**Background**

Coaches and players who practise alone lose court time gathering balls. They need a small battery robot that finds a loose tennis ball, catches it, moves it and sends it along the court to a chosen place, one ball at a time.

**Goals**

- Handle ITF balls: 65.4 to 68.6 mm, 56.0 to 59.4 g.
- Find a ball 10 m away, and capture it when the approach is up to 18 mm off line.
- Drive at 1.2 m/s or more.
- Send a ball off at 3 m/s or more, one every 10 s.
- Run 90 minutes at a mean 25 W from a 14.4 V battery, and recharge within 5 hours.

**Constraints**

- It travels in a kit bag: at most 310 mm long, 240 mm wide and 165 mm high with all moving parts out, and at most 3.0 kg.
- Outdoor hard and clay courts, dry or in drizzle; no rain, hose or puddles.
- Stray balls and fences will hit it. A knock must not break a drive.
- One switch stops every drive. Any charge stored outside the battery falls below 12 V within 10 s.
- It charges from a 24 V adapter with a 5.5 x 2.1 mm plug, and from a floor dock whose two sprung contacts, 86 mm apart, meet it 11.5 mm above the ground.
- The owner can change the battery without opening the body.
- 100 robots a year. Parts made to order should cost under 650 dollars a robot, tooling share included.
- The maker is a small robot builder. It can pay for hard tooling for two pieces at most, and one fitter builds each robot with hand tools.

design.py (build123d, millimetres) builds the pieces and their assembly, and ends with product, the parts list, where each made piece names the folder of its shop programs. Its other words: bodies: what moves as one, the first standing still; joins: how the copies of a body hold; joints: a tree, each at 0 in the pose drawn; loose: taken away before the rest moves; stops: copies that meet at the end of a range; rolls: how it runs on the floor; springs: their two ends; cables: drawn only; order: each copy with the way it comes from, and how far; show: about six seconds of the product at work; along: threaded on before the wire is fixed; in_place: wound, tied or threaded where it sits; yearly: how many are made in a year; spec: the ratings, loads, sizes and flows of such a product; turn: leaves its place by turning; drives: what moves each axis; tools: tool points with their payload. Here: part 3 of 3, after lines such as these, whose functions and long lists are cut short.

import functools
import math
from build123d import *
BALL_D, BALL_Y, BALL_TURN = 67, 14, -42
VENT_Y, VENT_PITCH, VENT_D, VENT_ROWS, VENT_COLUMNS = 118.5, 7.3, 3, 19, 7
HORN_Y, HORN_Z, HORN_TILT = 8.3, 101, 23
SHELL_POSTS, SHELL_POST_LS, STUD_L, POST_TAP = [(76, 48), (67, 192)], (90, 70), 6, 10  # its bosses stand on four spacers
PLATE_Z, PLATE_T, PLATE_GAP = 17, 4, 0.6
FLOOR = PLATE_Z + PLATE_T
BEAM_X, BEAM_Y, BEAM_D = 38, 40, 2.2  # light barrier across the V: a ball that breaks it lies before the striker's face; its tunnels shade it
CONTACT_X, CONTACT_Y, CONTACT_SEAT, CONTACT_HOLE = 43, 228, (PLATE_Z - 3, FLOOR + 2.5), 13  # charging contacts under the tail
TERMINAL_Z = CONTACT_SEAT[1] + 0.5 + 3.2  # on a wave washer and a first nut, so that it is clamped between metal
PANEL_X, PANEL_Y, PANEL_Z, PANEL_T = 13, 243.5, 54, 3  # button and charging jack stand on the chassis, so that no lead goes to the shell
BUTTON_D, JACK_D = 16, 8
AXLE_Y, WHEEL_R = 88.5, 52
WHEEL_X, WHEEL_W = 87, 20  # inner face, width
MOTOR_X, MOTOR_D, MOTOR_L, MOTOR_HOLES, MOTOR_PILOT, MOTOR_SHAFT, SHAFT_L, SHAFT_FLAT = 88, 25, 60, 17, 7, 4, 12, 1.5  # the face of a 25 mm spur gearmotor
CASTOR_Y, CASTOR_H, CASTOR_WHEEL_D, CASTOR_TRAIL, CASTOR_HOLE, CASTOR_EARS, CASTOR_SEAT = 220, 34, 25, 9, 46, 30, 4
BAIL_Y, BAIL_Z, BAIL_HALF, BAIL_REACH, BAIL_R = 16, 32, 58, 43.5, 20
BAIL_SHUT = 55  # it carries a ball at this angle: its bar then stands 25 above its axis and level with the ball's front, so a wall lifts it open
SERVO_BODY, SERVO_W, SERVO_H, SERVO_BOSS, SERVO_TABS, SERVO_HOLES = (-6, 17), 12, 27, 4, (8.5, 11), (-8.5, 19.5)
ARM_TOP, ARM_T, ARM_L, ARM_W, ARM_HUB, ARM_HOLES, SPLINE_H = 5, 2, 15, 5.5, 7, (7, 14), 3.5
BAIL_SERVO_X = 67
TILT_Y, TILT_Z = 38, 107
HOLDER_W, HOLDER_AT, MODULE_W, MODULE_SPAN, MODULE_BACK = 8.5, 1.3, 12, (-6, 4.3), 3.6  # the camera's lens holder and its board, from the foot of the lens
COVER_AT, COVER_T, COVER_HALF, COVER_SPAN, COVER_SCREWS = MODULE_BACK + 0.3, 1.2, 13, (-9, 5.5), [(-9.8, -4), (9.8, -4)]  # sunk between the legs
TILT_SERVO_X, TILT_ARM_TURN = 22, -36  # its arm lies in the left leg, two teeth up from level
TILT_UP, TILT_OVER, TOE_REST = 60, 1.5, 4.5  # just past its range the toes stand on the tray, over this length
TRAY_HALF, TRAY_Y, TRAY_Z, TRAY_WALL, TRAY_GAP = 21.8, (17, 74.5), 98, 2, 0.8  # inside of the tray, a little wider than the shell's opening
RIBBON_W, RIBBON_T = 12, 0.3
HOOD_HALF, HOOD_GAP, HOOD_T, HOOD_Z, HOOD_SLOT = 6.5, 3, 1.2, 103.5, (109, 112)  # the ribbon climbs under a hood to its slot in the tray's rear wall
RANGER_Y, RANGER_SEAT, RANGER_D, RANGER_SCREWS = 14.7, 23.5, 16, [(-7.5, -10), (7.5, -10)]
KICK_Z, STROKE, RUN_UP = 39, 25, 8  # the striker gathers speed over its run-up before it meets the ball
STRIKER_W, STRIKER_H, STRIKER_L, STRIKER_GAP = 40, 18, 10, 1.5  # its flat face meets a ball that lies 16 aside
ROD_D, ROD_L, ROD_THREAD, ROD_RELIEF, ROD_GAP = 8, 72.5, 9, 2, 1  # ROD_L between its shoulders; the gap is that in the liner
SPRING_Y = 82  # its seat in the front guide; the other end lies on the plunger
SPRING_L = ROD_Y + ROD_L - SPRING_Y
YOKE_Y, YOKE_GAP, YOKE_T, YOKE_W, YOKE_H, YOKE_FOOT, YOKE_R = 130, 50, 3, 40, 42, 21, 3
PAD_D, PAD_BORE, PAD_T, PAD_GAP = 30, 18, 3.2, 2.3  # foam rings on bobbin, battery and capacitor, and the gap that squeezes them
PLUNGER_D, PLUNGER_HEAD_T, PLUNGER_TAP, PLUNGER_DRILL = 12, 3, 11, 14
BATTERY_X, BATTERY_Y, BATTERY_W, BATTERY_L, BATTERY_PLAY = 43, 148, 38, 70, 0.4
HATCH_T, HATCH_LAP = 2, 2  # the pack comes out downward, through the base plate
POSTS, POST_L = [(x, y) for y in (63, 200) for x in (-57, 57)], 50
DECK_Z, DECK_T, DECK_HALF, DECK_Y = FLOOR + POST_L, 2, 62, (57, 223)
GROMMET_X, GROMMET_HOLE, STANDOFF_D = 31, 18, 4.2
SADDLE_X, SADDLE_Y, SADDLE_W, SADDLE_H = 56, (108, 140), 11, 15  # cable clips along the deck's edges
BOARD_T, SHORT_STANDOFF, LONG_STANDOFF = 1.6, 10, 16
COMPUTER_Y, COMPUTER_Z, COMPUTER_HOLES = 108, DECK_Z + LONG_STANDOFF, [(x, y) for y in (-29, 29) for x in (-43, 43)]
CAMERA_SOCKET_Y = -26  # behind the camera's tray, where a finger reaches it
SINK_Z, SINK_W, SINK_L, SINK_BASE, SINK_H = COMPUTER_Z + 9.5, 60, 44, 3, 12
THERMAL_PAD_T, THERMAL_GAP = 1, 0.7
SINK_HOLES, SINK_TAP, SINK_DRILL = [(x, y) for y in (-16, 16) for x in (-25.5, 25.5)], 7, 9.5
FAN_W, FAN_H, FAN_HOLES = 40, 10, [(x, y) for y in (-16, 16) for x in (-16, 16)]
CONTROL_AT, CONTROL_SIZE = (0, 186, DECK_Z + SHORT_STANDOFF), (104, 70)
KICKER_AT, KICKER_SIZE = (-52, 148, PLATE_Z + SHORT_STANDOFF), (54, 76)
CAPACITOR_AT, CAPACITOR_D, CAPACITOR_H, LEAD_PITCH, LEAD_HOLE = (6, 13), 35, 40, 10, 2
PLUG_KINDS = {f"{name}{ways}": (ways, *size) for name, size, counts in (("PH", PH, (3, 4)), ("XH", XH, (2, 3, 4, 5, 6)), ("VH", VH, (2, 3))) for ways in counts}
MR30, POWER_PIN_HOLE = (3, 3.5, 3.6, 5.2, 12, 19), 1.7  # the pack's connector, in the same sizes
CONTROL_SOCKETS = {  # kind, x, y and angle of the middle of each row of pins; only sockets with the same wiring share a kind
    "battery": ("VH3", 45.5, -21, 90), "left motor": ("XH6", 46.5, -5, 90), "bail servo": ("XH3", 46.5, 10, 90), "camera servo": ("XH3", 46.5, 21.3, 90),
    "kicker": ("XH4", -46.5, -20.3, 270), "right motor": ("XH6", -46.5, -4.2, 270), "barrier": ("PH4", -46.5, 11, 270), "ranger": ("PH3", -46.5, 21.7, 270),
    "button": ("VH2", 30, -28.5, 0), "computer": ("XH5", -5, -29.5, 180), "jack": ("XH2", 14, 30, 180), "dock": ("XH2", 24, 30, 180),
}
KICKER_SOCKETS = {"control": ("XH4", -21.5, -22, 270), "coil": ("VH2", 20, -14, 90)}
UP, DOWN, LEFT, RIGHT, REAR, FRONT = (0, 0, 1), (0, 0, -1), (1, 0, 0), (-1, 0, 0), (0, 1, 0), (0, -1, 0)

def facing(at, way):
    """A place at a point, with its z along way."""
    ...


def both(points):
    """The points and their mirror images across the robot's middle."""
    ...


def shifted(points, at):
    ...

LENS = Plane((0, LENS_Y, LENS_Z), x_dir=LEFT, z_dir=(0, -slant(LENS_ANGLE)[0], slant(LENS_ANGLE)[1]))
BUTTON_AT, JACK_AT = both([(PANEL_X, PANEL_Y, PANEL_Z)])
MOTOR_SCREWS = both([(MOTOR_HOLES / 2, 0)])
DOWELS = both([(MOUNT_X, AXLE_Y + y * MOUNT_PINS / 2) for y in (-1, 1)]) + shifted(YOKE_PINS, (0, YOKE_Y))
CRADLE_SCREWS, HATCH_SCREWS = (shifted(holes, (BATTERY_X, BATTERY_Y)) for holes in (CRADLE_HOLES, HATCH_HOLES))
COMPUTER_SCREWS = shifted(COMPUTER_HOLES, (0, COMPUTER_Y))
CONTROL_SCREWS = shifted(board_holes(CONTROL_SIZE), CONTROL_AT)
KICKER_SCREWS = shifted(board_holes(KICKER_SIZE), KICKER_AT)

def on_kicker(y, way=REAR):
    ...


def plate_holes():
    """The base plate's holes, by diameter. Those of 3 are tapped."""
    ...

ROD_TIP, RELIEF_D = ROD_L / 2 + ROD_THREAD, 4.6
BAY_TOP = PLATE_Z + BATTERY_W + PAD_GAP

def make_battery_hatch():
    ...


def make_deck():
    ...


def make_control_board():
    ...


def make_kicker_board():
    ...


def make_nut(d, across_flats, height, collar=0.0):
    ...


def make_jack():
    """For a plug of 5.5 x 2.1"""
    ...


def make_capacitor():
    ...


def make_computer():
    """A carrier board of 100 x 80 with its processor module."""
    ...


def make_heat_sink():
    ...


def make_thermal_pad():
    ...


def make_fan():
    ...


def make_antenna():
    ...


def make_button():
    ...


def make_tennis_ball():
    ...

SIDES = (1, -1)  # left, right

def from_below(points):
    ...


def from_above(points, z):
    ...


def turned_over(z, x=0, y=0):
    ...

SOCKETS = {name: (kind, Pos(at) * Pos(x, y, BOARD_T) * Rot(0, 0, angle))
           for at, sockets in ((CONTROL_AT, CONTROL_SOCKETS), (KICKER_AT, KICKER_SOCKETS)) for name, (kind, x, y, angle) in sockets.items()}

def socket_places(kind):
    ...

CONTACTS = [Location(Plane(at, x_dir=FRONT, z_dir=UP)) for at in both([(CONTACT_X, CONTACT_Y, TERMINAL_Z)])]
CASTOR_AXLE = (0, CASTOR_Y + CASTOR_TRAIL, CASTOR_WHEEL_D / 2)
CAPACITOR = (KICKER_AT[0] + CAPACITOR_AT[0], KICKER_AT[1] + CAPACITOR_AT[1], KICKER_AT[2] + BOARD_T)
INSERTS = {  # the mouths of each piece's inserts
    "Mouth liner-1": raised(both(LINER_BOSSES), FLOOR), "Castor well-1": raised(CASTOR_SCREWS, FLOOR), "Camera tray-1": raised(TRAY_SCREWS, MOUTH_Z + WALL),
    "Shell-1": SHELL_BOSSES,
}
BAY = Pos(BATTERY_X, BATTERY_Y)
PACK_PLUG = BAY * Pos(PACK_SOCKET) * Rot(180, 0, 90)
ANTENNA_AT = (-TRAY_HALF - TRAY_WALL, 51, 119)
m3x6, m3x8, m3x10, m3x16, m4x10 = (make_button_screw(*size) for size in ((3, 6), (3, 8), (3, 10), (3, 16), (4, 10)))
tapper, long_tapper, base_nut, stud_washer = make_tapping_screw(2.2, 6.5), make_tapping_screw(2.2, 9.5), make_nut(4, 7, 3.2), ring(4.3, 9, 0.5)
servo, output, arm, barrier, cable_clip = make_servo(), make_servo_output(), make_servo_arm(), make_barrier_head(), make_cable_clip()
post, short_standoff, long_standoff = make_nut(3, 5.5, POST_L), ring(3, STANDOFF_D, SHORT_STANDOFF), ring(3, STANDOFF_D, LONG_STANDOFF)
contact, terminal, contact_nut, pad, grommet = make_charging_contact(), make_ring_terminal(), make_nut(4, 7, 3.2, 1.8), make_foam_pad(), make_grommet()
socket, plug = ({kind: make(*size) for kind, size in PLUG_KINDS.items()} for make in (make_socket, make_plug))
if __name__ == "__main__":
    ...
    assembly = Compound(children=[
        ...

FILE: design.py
        BAY * Pos(0, 0, PLATE_Z - HATCH_T) * make_battery_hatch(),  # Battery hatch-1
        *[place * Pos(0, 0, HATCH_T) * m3x6 for place in from_below(HATCH_SCREWS)],  # Hatch screw
        *[BAY * Pos(0, y, BAY_TOP - PAD_T) * pad for y in (-17, 17)],  # Foam pad
        Pos(CAPACITOR) * Pos(0, 0, CAPACITOR_H) * pad,  # Foam pad-3
        on_kicker(YOKE_Y - YOKE_GAP / 2) * pad,  # Foam pad-4
        Pos(KICKER_AT) * make_kicker_board(),  # Kicker board-1
        Pos(CAPACITOR) * make_capacitor(),  # Kicker capacitor-1
        *[place * post for place in from_above(POSTS, FLOOR)],  # Deck post
        Pos(0, 0, DECK_Z) * make_deck(),  # Deck-1
        *[place * m3x8 for place in from_above(POSTS, DECK_Z + DECK_T)],  # Deck screw
        *[place * grommet for place in from_above(both([(GROMMET_X, AXLE_Y)]), DECK_Z)],  # Grommet
        *[place * cable_clip for place in from_above(both([(SADDLE_X, y) for y in SADDLE_Y]), DECK_Z + DECK_T)],  # Cable clip
        *[place * short_standoff for place in from_above(KICKER_SCREWS, PLATE_Z) + from_above(CONTROL_SCREWS, DECK_Z)],  # Short standoff
        *[place * long_standoff for place in from_above(COMPUTER_SCREWS, DECK_Z)],  # Long standoff
        Pos(CONTROL_AT) * make_control_board(),  # Control board-1
        Pos(0, COMPUTER_Y, COMPUTER_Z) * make_computer(),  # Computer-1
        *[place * m3x8 for points, z in ((KICKER_SCREWS, KICKER_AT[2]), (CONTROL_SCREWS, CONTROL_AT[2]), (COMPUTER_SCREWS, COMPUTER_Z)) for place in from_above(points, z + BOARD_T)],  # Board screw
        Pos(0, VENT_Y, SINK_Z - THERMAL_PAD_T) * make_thermal_pad(),  # Thermal pad-1
        Pos(0, VENT_Y, SINK_Z) * make_heat_sink(),  # Heat sink-1
        *[place * m3x8 for place in from_above(shifted(SINK_HOLES, (0, VENT_Y)), SINK_Z + SINK_BASE)],  # Sink screw
        Pos(0, VENT_Y, SINK_Z + SINK_H) * make_fan(),  # Fan-1
        *[place * m3x16 for place in from_above(shifted(FAN_HOLES, (0, VENT_Y)), SINK_Z + SINK_H + FAN_H)],  # Fan screw
        Location(Plane(ANTENNA_AT, x_dir=REAR, z_dir=RIGHT)) * make_antenna(),  # Antenna-1
        *[place * socket["PH3"] for place in socket_places("PH3")],  # Socket PH3
        *[place * socket["PH4"] for place in socket_places("PH4")],  # Socket PH4
        *[place * socket["XH2"] for place in socket_places("XH2")],  # Socket XH2
        *[place * socket["XH3"] for place in socket_places("XH3")],  # Socket XH3
        *[place * socket["XH4"] for place in socket_places("XH4")],  # Socket XH4
        *[place * socket["XH5"] for place in socket_places("XH5")],  # Socket XH5
        *[place * socket["XH6"] for place in socket_places("XH6")],  # Socket XH6
        *[place * socket["VH2"] for place in socket_places("VH2")],  # Socket VH2
        *[place * socket["VH3"] for place in socket_places("VH3")],  # Socket VH3
        *[place * plug["PH3"] for place in socket_places("PH3")],  # Plug PH3
        *[place * plug["PH4"] for place in socket_places("PH4")],  # Plug PH4
        *[place * plug["XH2"] for place in socket_places("XH2")],  # Plug XH2
        *[place * plug["XH3"] for place in socket_places("XH3")],  # Plug XH3
        *[place * plug["XH4"] for place in socket_places("XH4")],  # Plug XH4
        *[place * plug["XH5"] for place in socket_places("XH5")],  # Plug XH5
        *[place * plug["XH6"] for place in socket_places("XH6")],  # Plug XH6
        *[place * plug["VH2"] for place in socket_places("VH2")],  # Plug VH2
        *[place * plug["VH3"] for place in socket_places("VH3")],  # Plug VH3
        facing(BUTTON_AT, REAR) * make_button(),  # Power button-1
        facing(BUTTON_AT, REAR) * turned_over(-PANEL_T) * make_nut(BUTTON_D, 19, 3),  # Button nut-1
        facing(JACK_AT, REAR) * make_jack(),  # Charging jack-1
        facing(JACK_AT, REAR) * turned_over(-PANEL_T) * make_nut(JACK_D, 13, 4),  # Jack nut-1
        *[facing(at, DOWN) * contact for at in both([(CONTACT_X, CONTACT_Y, CONTACT_SEAT[0])])],  # Charging contact
        *[place * stud_washer for place in from_above(both([(CONTACT_X, CONTACT_Y)]), CONTACT_SEAT[1])],  # Stud washer
        *[place * Pos(0, 0, -3.2) * base_nut for place in CONTACTS],  # Stud nut
        *[place * terminal for place in CONTACTS],  # Ring terminal
        *[place * Pos(0, 0, 0.8) * contact_nut for place in CONTACTS],  # Contact nut

        Pos(0, BALL_Y, BALL_D / 2) * Rot(BALL_TURN, 0, 0) * make_tennis_ball(),  # Tennis ball-1
    ])


# ---------------------------------------------------------------- product

def copies(name, *numbers):
    return [f"{name}-{n}" for n in numbers]


def series(name, count, first=1):
    return copies(name, *range(first, first + count))


def made(name, material, finish, **more):
    return {name: {"folder": name.lower().replace(" ", "_"), "material": material, "finish": finish, **more}}


def unit(bought, finish, material, grams, **more):
    return {"bought": bought, "finish": finish, "material": material, "grams": grams, **more}


def thread(male, d, pitch, start, end):
    return {"male": male, "d": d, "pitch": pitch, "from": list(start), "to": list(end)}


def put(names, way=UP, travel=30, **more):
    return {"put": [names] if isinstance(names, str) else names, "from": list(way), "travel": travel, **more}


def first(name):
    return {"put": [name]}


def group(name, *steps):
    return {"group": name, "steps": list(steps)}


def against(way):
    return tuple(-v for v in way)


def inserts_of(host):
    hosts = [name for name, mouths in INSERTS.items() for _ in mouths]
    return series("Insert", len(INSERTS[host]), hosts.index(host) + 1)


def socket_copy(name, part="Socket"):
    kind = SOCKETS[name][0]
    return f"{part} {kind}-{[n for n in SOCKETS if SOCKETS[n][0] == kind].index(name) + 1}"


def plug_top(name):
    kind, place = SOCKETS[name]
    return tuple(place.position + Vector(0, 0, PLUG_KINDS[kind][-1]))


def lead(d, colour, leaves, points, arrives=DOWN, starts_on=()):
    """A cable through points, with the directions in which it leaves the first and arrives at the last, and the bodies that carry the first ones."""
    spots = [Vector(p) for p in points]
    ways = [Vector(leaves), *((b - a).normalized() + (c - b).normalized() for a, b, c in zip(spots, spots[1:], spots[2:])), Vector(arrives)]
    bodies = [*starts_on] + ["frame"] * (len(spots) - len(starts_on))
    return {"d": d, "finish": f"{colour} plastic", "through": [[body, list(p), list(way.normalized())] for body, p, way in zip(bodies, spots, ways)]}


def servo_lead(leaves, points):
    """Ground, supply and signal, side by side."""
    return [lead(1.1, colour, leaves, [(x + 1.2 * k, y, z) for x, y, z in points]) for k, colour in enumerate(("brown", "red", "orange"), -1)]


def through_clips(x, z):
    """Along the deck's edge, x from the middle."""
    return [(x, y, DECK_Z + DECK_T + z) for y in SADDLE_Y]


def into(socket, x, r=8):
    """Up from the deck's edge, x from the middle, and over into a plug."""
    at, y, z = plug_top(socket)
    return [(x, y - 3.5 * r, z - 8), (x, y - 2.2 * r, z - 1), ((x + at) / 2, y - r, z + r), (at, y, z)]


def ribbon():
    """The camera's flat cable. Its hump gives the slack for the head's swing, and water drips off where it dips under the hood."""
    on_head = [LENS.from_local_coords((0, t, RIBBON_T / 2 - COVER_AT)) for t in (MODULE_SPAN[0], COVER_SPAN[0], COVER_SPAN[0] - 1.5)]
    hump = [(53, 107), (56.5, 99.5), (61, 104), (65.3, 112), (68.8, 106)]
    inside, behind, slot = TRAY_Y[1] - HOOD_GAP / 2, TRAY_Y[1] + TRAY_WALL + 1.5, sum(HOOD_SLOT) / 2
    hood = [(inside - 2, HOOD_Z - 1.5), (inside, HOOD_Z + 1), (inside, slot - 2), (TRAY_Y[1] + TRAY_WALL / 2, slot), (behind, slot - 3), (behind, COMPUTER_Z + 8)]
    return lead(RIBBON_T, "white", -LENS.y_dir, [*on_head, *((0, y, z) for y, z in hump + hood), (0, COMPUTER_Y + CAMERA_SOCKET_Y, COMPUTER_Z + 3)], REAR, ["head"] * len(on_head))


def wheel_body(n):
    return ([f"{name}-{n}" for name in ("Gearmotor shaft", "Wheel hub", "Set screw", "Wheel rim", "Tyre", "Wheel cap")]
            + series("Wheel washer", 3, 3 * n - 2) + series("Wheel screw, thread lock", 3, 3 * n - 2))


def drive_steps(n, out):
    """The left (1) or right (2) drive, built aside."""
    return group(f"drive {n}", first(f"Motor mount-{n}"), put([f"Gearmotor-{n}", f"Gearmotor shaft-{n}"], against(out), 40), put(series("Motor screw", 2, 2 * n - 1), out),
                 put(f"Wheel hub-{n}", out), put(f"Set screw-{n}"))


def wheel_steps(n, out):
    return [group(f"wheel {n}", first(f"Wheel rim-{n}"), put(f"Tyre-{n}", against(out))), put(f"@wheel {n}", out),
            put(series("Wheel washer", 3, 3 * n - 2), out), put(series("Wheel screw, thread lock", 3, 3 * n - 2), out), put(f"Wheel cap-{n}", out)]


def motor_lead(side, socket):
    start = (side * (MOTOR_X - MOTOR_L + 3.6), AXLE_Y, WHEEL_R + 11)
    way = [(side * x, y, z) for x, y, z in ((GROMMET_X + 1, AXLE_Y, 71), (40, 90, 81), (52, 97, 80), *through_clips(SADDLE_X, 4))]
    return lead(3.2, "black", UP, [start, *way, *into(socket, side * SADDLE_X, 10)[1:]])


def contact_lead(side, colour):
    x, y, z = plug_top("dock")
    tip = (side * CONTACT_X, CONTACT_Y - 14, TERMINAL_Z + 1.8)
    loop = [(side * (CONTACT_X + 1), CONTACT_Y - 20, 37), (side * (CONTACT_X - 3), CONTACT_Y - 8, 50), (x + side * 2 - 12 * (side < 0), 231, 70)]
    return lead(1.5, colour, FRONT, [tip, *loop, (x + side * 1.2, y + 13, z), (x + side * 1.2, y + 6.5, z + 7), (x + side * 1.2, y, z)])


def jack_lead(side, colour):
    x, y, z = plug_top("jack")
    way = [(JACK_AT[0], PANEL_Y - 13, PANEL_Z), (JACK_AT[0] + 2, 224, 60), (-6, 227, 70), (x - 3, y + 13, z), (x, y + 6.5, z + 7), (x, y, z)]
    return lead(1.5, colour, FRONT, [(a + side * 1.2, b, c) for a, b, c in way])


def button_lead(side):
    x, y, z = plug_top("button")
    way = [(a, b, c + 1.3 * side) for a, b, c in ((24, 210, 55), (48, 194, 62), (66, 182, 72), (65, 170, 98), (44, 158, 108))]
    return lead(2.2, "red", FRONT, [(BUTTON_AT[0] + side * 3, PANEL_Y - 21, PANEL_Z), *way, (x + side * 2, y, z)])


def pack_leads():
    """From the pack to its plug, long enough for the pack to hang out of the hatch; and from its socket to the control board."""
    x, y, z = PACK_PLUG.position
    slack = [(BATTERY_X + BATTERY_W / 2 + 1, y - 36, 50), (x, y - 35, 38), (x, y - 26, 22), (x, y - 11, 22), (x, y, z - MR30[-1])]
    return [lead(3.6, "red", (0.3, 0, -1), slack, UP), lead(3.6, "red", UP, [(x, y, z), (x, y, 96), (57, y + 1, 111), plug_top("battery")])]


def coil_lead(side):
    x, y, z = plug_top("coil")
    return lead(1.5, "red", (-0.8, 0, 0.6), [(-13.6, y + side * 12, KICK_Z + 10.2), (-24, y + side * 6, 53), (x, y + side * 2, z)])


NYLON, ALLOY, ACETAL, SHEET = "PA12", "aluminium 6061-T6", "acetal (POM)", "aluminium 5052-H32"
GEARMOTOR = "brushed DC gear motor 25 x 60, 12 V 12 W, spur gears 34:1, 290 rpm, with Hall encoder and suppression capacitors"
SERVO = "micro servo 23 x 12, 6 V, 0.22 N m, metal gears, potentiometer"
CASTOR_UNIT = "swivel castor, 25 mm rubber wheel, M6 stem"
M6_ENDS = [thread(True, 6, 1, (0, 0, side * (ROD_L / 2 + ROD_RELIEF)), (0, 0, side * ROD_TIP)) for side in SIDES]

product = {
    "name": "Ball collecting robot",
    "yearly": 100,
    "pieces": {
        **made("Shell", "PC-ABS", "#303032 paint"),
        **made("Mouth liner", NYLON, "#38383a paint"),
        **made("Camera head", NYLON, "#3a3a3c paint"),
        **made("Camera cover", NYLON, "#3a3a3c paint"),
        **made("Wheel rim", NYLON, "#464648 paint"),
        **made("Wheel cap", NYLON, "#3c3c3e paint"),
        **made("Bail clip", NYLON, "#58585a paint"),
        **made("Camera tray", NYLON, "#303032 paint"),
        **made("Left fender", NYLON, "#303032 paint"),
        **made("Right fender", NYLON, "#303032 paint"),
        **made("Castor well", NYLON, "grey plastic"),
        **made("Battery cradle", NYLON, "grey plastic"),
        **made("Tyre", "rubber EPDM", "#48484a plastic"),
        **made("Base plate", SHEET, "aluminium", threads=[thread(False, 3, 0.5, (x, y, 0), (x, y, PLATE_T)) for x, y in plate_holes()[3]]),
        **made("Deck", SHEET, "aluminium"),
        **made("Battery hatch", SHEET, "aluminium"),
        **made("Motor mount", ALLOY, "aluminium"),
        **made("Wheel hub", "stainless steel 303", "stainless steel"),
        **made("Skid", ACETAL, "black plastic"),
        **made("Bail", "stainless spring steel 301", "#e0a800 paint"),
        **made("Yoke", "structural steel S355", "zinc steel"),  # its bends need the cold-forming grade, S355MC to EN 10149-2
        **made("Bobbin", ACETAL, "white plastic"),
        **made("Front guide", ACETAL, "white plastic"),
        **made("Rear guide", ACETAL, "white plastic"),
        **made("Plunger", "free-cutting steel 11SMnPb30", "nickel", threads=[thread(False, 6, 1, (0, 0, 0), (0, 0, PLUNGER_TAP))]),
        **made("Push rod", "stainless steel 303", "stainless steel", threads=M6_ENDS),
        **made("Striker", SHEET, "black anodised aluminium", threads=[thread(False, 6, 1, (0, 0, 0), (0, 0, STRIKER_L))]),
        **made("Return spring", "stainless spring steel 301", "stainless steel"),
        **made("Striker buffer", "rubber EPDM", "black rubber"),
        **made("Plunger buffer", "rubber EPDM", "black rubber"),
        **made("Foam pad", "foam", "dark grey plastic"),
        **made("Fan baffle", "foam", "dark grey plastic"),
        **made("Camera gasket", "foam", "dark grey plastic"),
        **made("Vent mesh", "fabric", "black plastic"),
        **made("Charging contact", "brass C360", "nickel"),
        **made("Control board", "FR4", "green plastic"),
        **made("Kicker board", "FR4", "green plastic"),

        "Gearmotor": unit(GEARMOTOR, "zinc steel", "steel", 102, threads=[thread(False, 3, 0.5, (x, y, 0), (x, y, -6)) for x, y in MOTOR_SCREWS]),
        "Gearmotor shaft": unit(GEARMOTOR, "steel", "steel", 1.7),
        "Servo": unit(SERVO, "black plastic", "ABS", 13),
        "Servo output": unit(SERVO, "brass", "brass", 1, threads=[thread(False, 2, 0.4, (0, 0, SPLINE_H), (0, 0, SPLINE_H - 5))]),
        "Servo arm": unit("servo arm, 20-tooth spline", "white plastic", "PA6", 0.4),
        "Castor stem": unit(CASTOR_UNIT, "zinc steel", "steel", 12, threads=[thread(True, 6, 1, (0, 0, 0), (0, 0, 14))]),
        "Castor fork": unit(CASTOR_UNIT, "zinc steel", "steel", 14),
        "Castor wheel": unit(CASTOR_UNIT, "dark grey plastic", "PA6", 7),
        "Kicker coil": unit("solenoid winding, enamelled copper wire 0.75, 530 turns, 1.7 ohm, 48 V pulsed", "copper", "copper", 171),  # only the wire is bought: it is wound on the bobbin and taped
        "Kicker capacitor": unit("electrolytic capacitor 8200 uF 63 V, snap-in 35 x 40", "dark blue plastic", "aluminium", 56),
        "Battery": unit("lithium-ion battery pack 4S 18650, 14.4 V 3.4 Ah, with protection board and thermistor", "blue plastic", "PVC", 215),
        "Computer": unit("embedded vision computer with Wi-Fi, 100 x 80 carrier, 5 V 10 W", "green plastic", "FR4", 85,
                         threads=[thread(False, 3, 0.5, (x, y, SINK_Z - COMPUTER_Z), (x, y, SINK_Z - COMPUTER_Z - 6)) for x, y in shifted(SINK_HOLES, (0, VENT_Y - COMPUTER_Y))]),
        "Heat sink": unit("heat sink for the processor module, 60 x 44 x 12, tapped for a 40 fan", "black anodised aluminium", "aluminium", 41,
                          threads=[thread(False, 3, 0.5, (x, y, SINK_H), (x, y, SINK_H - SINK_TAP)) for x, y in FAN_HOLES]),
        "Thermal pad": unit("thermal pad 20 x 20 x 1", "grey plastic", "silicone", 1),
        "Fan": unit("fan 40 x 10, 5 V 0.6 W", "black plastic", "PBT-GF30", 15),
        "Antenna": unit("self-adhesive antenna 2.4 GHz", "black plastic", "PET", 1),
        "Camera": unit("camera module 1920 x 1080 on a flat cable, 8.5 mm holder, 70 degree lens, 3.3 V 0.5 W", "#58585a plastic", "FR4", 1),
        "Ultrasonic ranger": unit("ultrasonic range sensor module, 16 mm, 3.3 V", "#2a2a2c plastic", "FR4", 5),
        "Barrier emitter": unit("infrared light barrier emitter, 3 mm, 3.3 V, with its resistor and lead", "black plastic", "PC", 1),
        "Barrier receiver": unit("infrared light barrier receiver, 3 mm, 3.3 V, with daylight filter and lead", "black plastic", "PC", 1),
        "Power button": unit("latching push button switch, 16 mm, 24 V 10 A, IP65", "stainless steel", "stainless steel", 14, threads=[thread(True, BUTTON_D, 1, (0, 0, 0), (0, 0, -11))]),
        "Button nut": unit("panel nut M16 x 1", "nickel", "brass", 3, threads=[thread(False, BUTTON_D, 1, (0, 0, 0), (0, 0, 3))]),
        "Deck post": unit("hexagon spacer M3 x 50, female both ends", "nickel", "brass", 9, threads=[thread(False, 3, 0.5, (0, 0, 0), (0, 0, POST_L))]),
        **{name: unit(f"hexagon spacer M3 x {length}, male and female", "nickel", "brass", grams,
                      threads=[thread(False, 3, 0.5, (0, 0, 0), (0, 0, POST_TAP)), thread(True, 3, 0.5, (0, 0, length), (0, 0, length + STUD_L))])
           for name, length, grams in zip(("Front shell post", "Rear shell post"), SHELL_POST_LS, (20, 15))},
        "Cable clip": unit("self-adhesive cable clip", "white plastic", "PA6", 0.3),
        "Pack socket": unit("MR30 socket, 3 ways, 15 A", "yellow plastic", "PA6", 1.5),
        "Pack plug": unit("MR30 plug, 3 ways, 15 A", "yellow plastic", "PA6", 1.5),
        "Grommet": unit("rubber grommet for an 18 hole", "black rubber", "rubber EPDM", 1),
        "Ring terminal": unit("crimp ring terminal M4", "tin", "copper", 1),
        **{f"Socket {kind}": unit(f"JST {kind[:2]} header, {size[0]} ways", "white plastic", "PA6", 0.2 * size[0]) for kind, size in PLUG_KINDS.items()},
        **{f"Plug {kind}": unit(f"JST {kind[:2]} crimp plug, {size[0]} ways", "#e6e0cc plastic", "PA6", 0.2 * size[0]) for kind, size in PLUG_KINDS.items()},
        "Tennis ball": unit("tennis ball", "#8fb312 plastic", "rubber", 58, prop=True),
        **{name: {"bought": size} for size, names in {
            "ISO7380 M3x6": ["Hatch screw"], "ISO7380 M3x8": ["Wheel screw, thread lock", "Fender screw", "Tray screw", "Deck screw", "Board screw", "Sink screw", "Cradle screw"],
            "ISO7380 M3x10": ["Plate screw", "Skid screw"], "ISO7380 M3x16": ["Fan screw"], "ISO7380 M4x10": ["Mount screw"],
            "ISO10642 M3x8": ["Motor screw"], "ISO4026 M3x8": ["Set screw"], "ISO4762 M2x6": ["Arm screw"],
            "TAPPING 2.2x6.5": ["Ranger screw", "Cover screw"], "TAPPING 2.2x9.5": ["Servo screw"],
            "DIN137 M4": ["Stud washer"], "ISO4032 M4": ["Stud nut"], "ISO10511 M4": ["Contact nut"], "ISO7040 M6": ["Castor nut"], "CLINCH M4": ["Clinch nut"], "INSERT M3x6": ["Insert"],
            "ISO7089 M3": ["Wheel washer"], "ISO7089 M6": ["Castor washer"], "JACK 5.5x2.1": ["Charging jack"], "ISO4035 M8x1": ["Jack nut"],
            "ISO2338 3x8": ["Dowel"], "ISO2338 4x16": ["Camera pin"], "ISO2338 4x40": ["Striker key"], "STANDOFF M3x10": ["Short standoff"], "STANDOFF M3x16": ["Long standoff"],
        }.items() for name in names},
    },
    "bodies": {
        "frame": ["Base plate-1"],
        "left wheel": wheel_body(1),
        "right wheel": wheel_body(2),
        "castor fork": ["Castor fork-1"],
        "castor wheel": ["Castor wheel-1"],
        "bail": ["Bail-1", "Bail clip-1", "Servo arm-1", "Servo output-1", "Arm screw-1"],
        "head": ["Camera head-1", "Camera-1", "Camera cover-1", "Camera gasket-1", "Cover screw-1", "Cover screw-2", "Servo arm-2", "Servo output-2", "Arm screw-2"],
        "plunger": ["Plunger-1", "Push rod-1", "Striker-1", "Striker key-1", "Striker buffer-1", "Plunger buffer-1"],
        "ball": ["Tennis ball-1"],
    },
    "joins": [
        *([insert, host, "press"] for host in INSERTS for insert in inserts_of(host)),
        *([pin, "Base plate-1", "press"] for pin in series("Dowel", len(DOWELS))), ["Striker key-1", "Striker-1", "press"],
        *([f"Tyre-{n}", f"Wheel rim-{n}", "glue"] for n in (1, 2)),
        *([f"Wheel cap-{n}", f"Wheel rim-{n}", "snap"] for n in (1, 2)),
        *([nut, "Yoke-1", "press"] for nut in series("Clinch nut", 4)),
        *([standoff, "Base plate-1", "press"] for standoff in series("Short standoff", 4)),
        *([standoff, "Deck-1", "press"] for standoff in series("Short standoff", 4, 5) + series("Long standoff", 4)),
        *([socket_copy(name), "Control board-1" if name in CONTROL_SOCKETS else "Kicker board-1", "solder"] for name in SOCKETS),
        *([socket_copy(name, "Plug"), socket_copy(name), "press"] for name in SOCKETS),  # each plug is held by its socket's lock
        ["Pack plug-1", "Pack socket-1", "press"], ["Pack socket-1", "Battery cradle-1", "glue"],
        ["Kicker capacitor-1", "Kicker board-1", "solder"],
        ["Front guide-1", "Yoke-1", "snap"], ["Rear guide-1", "Yoke-1", "snap"], ["Kicker coil-1", "Bobbin-1", "linked"],
        ["Striker buffer-1", "Push rod-1", "press"], ["Plunger buffer-1", "Plunger-1", "press"],  # stretched on
        ["Camera-1", "Camera head-1", "glue"], ["Camera gasket-1", "Camera cover-1", "glue"],  # a ring of silicone round the lens barrel holds and seals the camera
        ["Bail-1", "Bail clip-1", "glue"], ["Camera pin-1", "Camera tray-1", "glue"], ["Antenna-1", "Camera tray-1", "glue"],
        ["Barrier emitter-1", "Mouth liner-1", "glue"], ["Barrier receiver-1", "Mouth liner-1", "glue"],
        ["Foam pad-1", "Battery cradle-1", "glue"], ["Foam pad-2", "Battery cradle-1", "glue"], ["Foam pad-3", "Kicker capacitor-1", "glue"], ["Foam pad-4", "Yoke-1", "glue"],
        ["Fan baffle-1", "Shell-1", "glue"], ["Vent mesh-1", "Shell-1", "glue"], *([clip, "Deck-1", "glue"] for clip in series("Cable clip", 4)),
        ["Thermal pad-1", "Heat sink-1", "glue"],  # its own tack holds it until the screws squeeze it
    ],
    "joints": [
        *({"name": name, "type": "hinge", "on": "frame", "moves": name, "at": [side * WHEEL_X, AXLE_Y, WHEEL_R], "axis": LEFT} for side, name in zip(SIDES, ("left wheel", "right wheel"))),
        {"name": "castor swivel", "type": "hinge", "on": "frame", "moves": "castor fork", "at": [0, CASTOR_Y, CASTOR_H - 4], "axis": UP},
        {"name": "castor roll", "type": "hinge", "on": "castor fork", "moves": "castor wheel", "at": CASTOR_AXLE, "axis": LEFT},
        {"name": "bail", "type": "hinge", "on": "frame", "moves": "bail", "at": [BAIL_SERVO_X, BAIL_Y, BAIL_Z], "axis": LEFT, "range": [0, 90]},
        {"name": "camera", "type": "hinge", "on": "frame", "moves": "head", "at": [0, TILT_Y, TILT_Z], "axis": LEFT, "range": [0, TILT_UP]},
        {"name": "kicker", "type": "slide", "on": "frame", "moves": "plunger", "at": [0, YOKE_Y, KICK_Z], "axis": FRONT, "range": [0, STROKE]},
        {"name": "ball", "type": "slide", "on": "frame", "moves": "ball", "at": [0, BALL_Y, BALL_D / 2], "axis": FRONT, "range": [0, 200], "loose": True},  # it rolls free on the court
    ],
    "stops": [{"joint": "kicker", "at": 0, "between": ["Striker buffer-1", "Mouth liner-1"]}, {"joint": "kicker", "at": STROKE, "between": ["Plunger buffer-1", "Rear guide-1"]},
              *({"joint": "bail", "at": angle, "between": ["Bail clip-1", "Mouth liner-1"]} for angle in (0, 90)),
              *({"joint": "camera", "at": angle, "between": ["Camera head-1", "Camera tray-1"]} for angle in (0, TILT_UP))],
    "springs": [{"copy": "Return spring-1", "from": ["frame", [0, SPRING_Y, KICK_Z]], "to": ["plunger", [0, SPRING_Y + SPRING_L, KICK_Z]]}],
    "rolls": {"along": FRONT, "wheels": [["left wheel", "Tyre-1"], ["right wheel", "Tyre-2"], ["castor roll", "Castor wheel-1"]]},
    "drives": [
        *({"joint": name, "by": [f"Gearmotor-{n}", f"Gearmotor shaft-{n}"], "rated": 0.3, "peak": 0.8, "speed": 1500} for n, name in ((1, "left wheel"), (2, "right wheel"))),
        {"joint": "bail", "by": ["Servo-1", "Servo output-1"], "rated": 0.1, "peak": 0.2, "speed": 450},
        {"joint": "camera", "by": ["Servo-2", "Servo output-2"], "rated": 0.1, "peak": 0.2, "speed": 300},
        {"joint": "kicker", "by": ["Kicker coil-1", "Plunger-1"], "rated": 31, "peak": 44, "speed": 2500},  # it sends the ball off at 3.7 m/s; rated is the mean over the stroke, once in 6 s and not held
    ],
    "tools": [{"on": "Bail-1", "at": [0, BAIL_Y, BAIL_Z + BAIL_REACH], "payload_kg": 0.058}],
    # Rails
    #   14.4 V, 10 A: battery -> pack socket -> fuse -> power button -> both motor bridges, the 6 V and 48 V converters, and by a diode the 5 V one. The button cuts every drive.
    #   24 V, 1.5 A: a plug-in adapter at the jack, or the dock at the contacts -> a diode each -> charger and 5 V converter on the control board
    #   16.6 V, 1 A: charger -> fuse -> battery. It stops at a tenth of that current, and while the pack's thermistor reads under 0 or over 40 C
    #   5 V, 3 A: converter on the control board -> computer, which feeds the fan and the camera
    #   6 V, 3 A: converter on the control board -> both servos
    #   3.3 V, 0.1 A: regulator on the control board -> controller, inertial sensor, encoders, ranger, light barrier
    #   48 V, 0.5 A at most and 45 mA mean: step-up stage -> resettable fuse -> 5 W resistor -> capacitor on the kicker board, full in 2 s -> 21 A at the peak into the coil; switched off, a resistor empties it in 10 s
    # Loads and inputs
    #   wheel motors and encoders: a DRV8871 each, limited to 2.9 A, and timer inputs; six cores to the motor sockets
    #   servos: timer outputs, three cores each; ranger: an input, three cores; the 24 V inlet: an analogue input, which tells that the robot is docked
    #   light barrier: a transistor pulses the emitter, and an analogue input reads the receiver lit and dark, so that daylight cancels; four cores
    #   kicker board: 48 V, ground, a line that holds its dump off, and the trigger of 12 V, which a one-shot ends after 15 ms; both are fed from behind the button; four cores; coil: its MOSFET, two wires
    #   computer: supply pair and serial lead on one plug; camera: ribbon to the computer; antenna: coaxial lead to the computer
    # The firmware holds the motors to 12 V by pulse width, and fires the kicker only while the ball breaks the light barrier: it edges forward to seat it in the V
    # It never drives with the bail past BAIL_SHUT. Between moves the servos get no pulses, so that a knock turns them back against a stop
    "cables": [
        motor_lead(1, "left motor"), motor_lead(-1, "right motor"), *pack_leads(),
        lead(3, "black", UP, [plug_top("control"), (-72, 140, 70), (-68, 158, 96), (-57, 165, 105), plug_top("kicker")]),
        *servo_lead(UP, [(BAIL_SERVO_X + 23, BAIL_Y, BAIL_Z + SERVO_BODY[1]), (84, 17, 66), (68, 28, 79), (58, 52, 82), *through_clips(SADDLE_X, 8), *into("bail servo", SADDLE_X)]),
        *servo_lead(REAR, [(TILT_SERVO_X + 23, TILT_Y + SERVO_BODY[1], TILT_Z), (49, 66, 106), (56, 84, 88), *through_clips(SADDLE_X, 11), *into("camera servo", SADDLE_X)]),
        lead(2.2, "grey", REAR, [(0, RANGER_SEAT + BOARD_T + 3, HORN_Z - 10.3), (-4, 40, 90), (-18, 50, 88), (-48, 62, 85), *through_clips(-SADDLE_X, 11), *into("ranger", -SADDLE_X)]),
        lead(1.6, "grey", RIGHT, [(-BEAM_X - 7, BEAM_Y, BALL_D / 2), (-54, 44, 42), (-54, 50, 70), (-57, 70, 81), *through_clips(-SADDLE_X - 2, 8), *into("barrier", -SADDLE_X)]),
        lead(1.6, "grey", LEFT, [(BEAM_X + 7, BEAM_Y, BALL_D / 2), (53, 45, 40), (42, 53, 53), (0, 58, 62), (-38, 51, 66), (-49, 54, 78), (-54, 74, 81), *through_clips(2 - SADDLE_X, 8), *into("barrier", -SADDLE_X)]),
        lead(3, "red", UP, [plug_top("computer"), (10, 151, 107), (26, COMPUTER_Y + 36, COMPUTER_Z + 9)]),
        lead(2.2, "grey", UP, [plug_top("computer"), (-21, 151, 106), (-36, COMPUTER_Y + 36, COMPUTER_Z + 9)]),
        lead(1.8, "black", LEFT, [(FAN_W / 2, VENT_Y, SINK_Z + SINK_H + 2), (36, VENT_Y, 107), (43, COMPUTER_Y + 10, COMPUTER_Z + 9)]),
        lead(1.1, "black", REAR, [(ANTENNA_AT[0] - 1.2, ANTENNA_AT[1] + 16, ANTENNA_AT[2]), (-27, 73, 112), (-27, 78, 98), (-26, 80, COMPUTER_Z + BOARD_T)]),
        ribbon(), coil_lead(1), coil_lead(-1), button_lead(1), button_lead(-1), contact_lead(1, "red"), contact_lead(-1, "black"), jack_lead(1, "red"), jack_lead(-1, "black"),
    ],
    # Every thread of metal in metal takes thread locker, the push rod's and the set screws too, except under the nylon-insert nuts, at the hatch and on the shell's posts, where it would craze the shell.
    # The striker can't turn in its cup: a pin spanner in the plunger's head screws the rod into it.
    "order": [
        drive_steps(1, LEFT), drive_steps(2, RIGHT),
        group("coil", first("Bobbin-1"), {"put": ["Kicker coil-1"], "in_place": "wound"}),
        group("armature", first("Plunger-1"), put("Push rod-1", FRONT), put("Plunger buffer-1", FRONT, 150)),
        group("striker", first("Striker-1"), put("Striker key-1", REAR)),
        group("solenoid", first("Yoke-1"), put(series("Clinch nut", 4)), put("Foam pad-4", DOWN, 45), put("@coil", DOWN, 45), put("Front guide-1", FRONT), put("Rear guide-1", REAR)),
        group("bail", first("Bail clip-1"), put("Servo arm-1", LEFT), put("Bail-1")),
        group("mouth", first("Mouth liner-1"), put(inserts_of("Mouth liner-1"), DOWN), put("Barrier emitter-1", LEFT), put("Barrier receiver-1", RIGHT),
              {"put": ["@bail"], "turn": {"at": [0, BAIL_Y, BAIL_Z], "axis": LEFT, "angle": 90}, "path": [[9, 0, 0], [0, -40, 0]]},
              put(["Servo-1", "Servo output-1"], LEFT), put(series("Servo screw", 2), LEFT), put("Arm screw-1", RIGHT, 15)),
        group("castor", first("Castor well-1"), put(inserts_of("Castor well-1"), DOWN), put(["Power button-1", "Charging jack-1"], REAR), put(["Button nut-1", "Jack nut-1"], FRONT),
              put(["Castor stem-1", "Castor fork-1", "Castor wheel-1"], DOWN, 40), put("Castor washer-1"), put("Castor nut-1"),
              put(series("Charging contact", 2), DOWN), put(series("Stud washer", 2)), put(series("Stud nut", 2)), put(series("Ring terminal", 2)), put(series("Contact nut", 2))),
        group("cradle", first("Battery cradle-1"), put(series("Foam pad", 2), DOWN, 50), put("Pack socket-1", DOWN, 50)),
        group("kicker board", first("Kicker board-1"), put([socket_copy(name) for name in KICKER_SOCKETS]), put("Kicker capacitor-1"), put("Foam pad-3")),
        group("control board", first("Control board-1"), put([socket_copy(name) for name in CONTROL_SOCKETS])),
        group("computer", first("Computer-1"), put("Thermal pad-1"), put("Heat sink-1"), put(series("Sink screw", 4)), put("Fan-1"), put(series("Fan screw", 4))),
        group("deck", first("Deck-1"), put(series("Short standoff", 4, 5) + series("Long standoff", 4), DOWN), put(series("Grommet", 2)), put(series("Cable clip", 4))),
        group("cover", first("Camera cover-1"), put("Camera gasket-1", LENS.z_dir)),
        group("head", first("Camera head-1"), put("Camera-1", -LENS.z_dir), put("@cover", -LENS.z_dir), put(series("Cover screw", 2), -LENS.z_dir), put("Servo arm-2", LEFT)),
        group("tray", first("Camera tray-1"), put(inserts_of("Camera tray-1"), DOWN), {"put": ["Ultrasonic ranger-1"], "path": [[0, 10, 0], [0, 0, -40]]}, put(series("Ranger screw", 2), REAR, 10),
              put("@head", UP, 50), put(["Servo-2", "Servo output-2"], LEFT, 50), put(series("Servo screw", 2, 3), LEFT), put("Arm screw-2", RIGHT, 55), put("Camera pin-1", RIGHT), put("Antenna-1", RIGHT)),

        group("shell", first("Shell-1"), put(inserts_of("Shell-1"), DOWN, 110), put("Vent mesh-1", DOWN, 130), put("Fan baffle-1", DOWN, 130), put(series("Front shell post", 2) + series("Rear shell post", 2), DOWN, 110)),

        first("Base plate-1"), put(series("Short standoff", 4), DOWN), put(series("Dowel", len(DOWELS))), put(series("Skid", 2), DOWN), put(series("Skid screw", 2), DOWN),
        put("@mouth", UP, 60), put(series("Plate screw", 4), DOWN), put("@solenoid", UP, 60), put(series("Mount screw", 4, 5), DOWN),
        put("Return spring-1", REAR, 100), put("@armature", REAR, 130), put("Striker buffer-1", FRONT, 60), put("@striker", FRONT, 60),
        put("@castor", UP, 60), put(series("Plate screw", 2, 5), DOWN), put("@cradle", UP, 60), put(series("Cradle screw", 2)),
        put("@drive 1", UP, 60), put("@drive 2", UP, 60), put(series("Mount screw", 4), DOWN),
        put("Left fender-1", LEFT), put(series("Fender screw", 2), LEFT), put("Right fender-1", RIGHT), put(series("Fender screw", 2, 3), RIGHT),
        put("@kicker board", UP, 60), put(series("Board screw", 4)), put([socket_copy(name, "Plug") for name in KICKER_SOCKETS]),
        put(series("Deck post", 4), UP, 60), put(series("Plate screw", 4, 7), DOWN), put("@deck"), put(series("Deck screw", 4)),
        put("@control board"), put("@computer"), put(series("Board screw", 8, 5)), put("@tray"), put(series("Tray screw", 2), DOWN), put([socket_copy(name, "Plug") for name in CONTROL_SOCKETS]),
        put("@shell", UP, 130), put(series("Plate screw", 4, 11), DOWN),
        *wheel_steps(1, LEFT), *wheel_steps(2, RIGHT),
        put("Pack plug-1", DOWN, 50), put("Battery-1", DOWN, 50), put("Battery hatch-1", DOWN), put(series("Hatch screw", 2), DOWN),
        put("Tennis ball-1", FRONT, 80),
    ],
    "show": [
        {"move": {"camera": TILT_UP}, "seconds": 0.8},
        {"move": {"bail": BAIL_SHUT}, "seconds": 0.7},
        {"move": {"roll": 200}, "seconds": 1.3},
        {"move": {"bail": 0}, "seconds": 0.6},
        {"move": {"kicker": RUN_UP}, "seconds": 0.1},
        {"move": {"kicker": STROKE, "ball": STROKE - RUN_UP}, "seconds": 0.1},
        {"move": {"kicker": 0, "ball": 200}, "seconds": 0.6},
        {"move": {"roll": 400, "ball": 0}, "seconds": 1.3},
        {"move": {"bail": BAIL_SHUT}, "seconds": 0.6},
    ],
    # It is for dry courts: the mesh sheds drizzle, and the camera's pocket drains through the mouth.
    "spec": {"grams": 3000, "volts": 14.4, "watts": 25, "run_hours": 1.5, "use": "outdoor"},
}
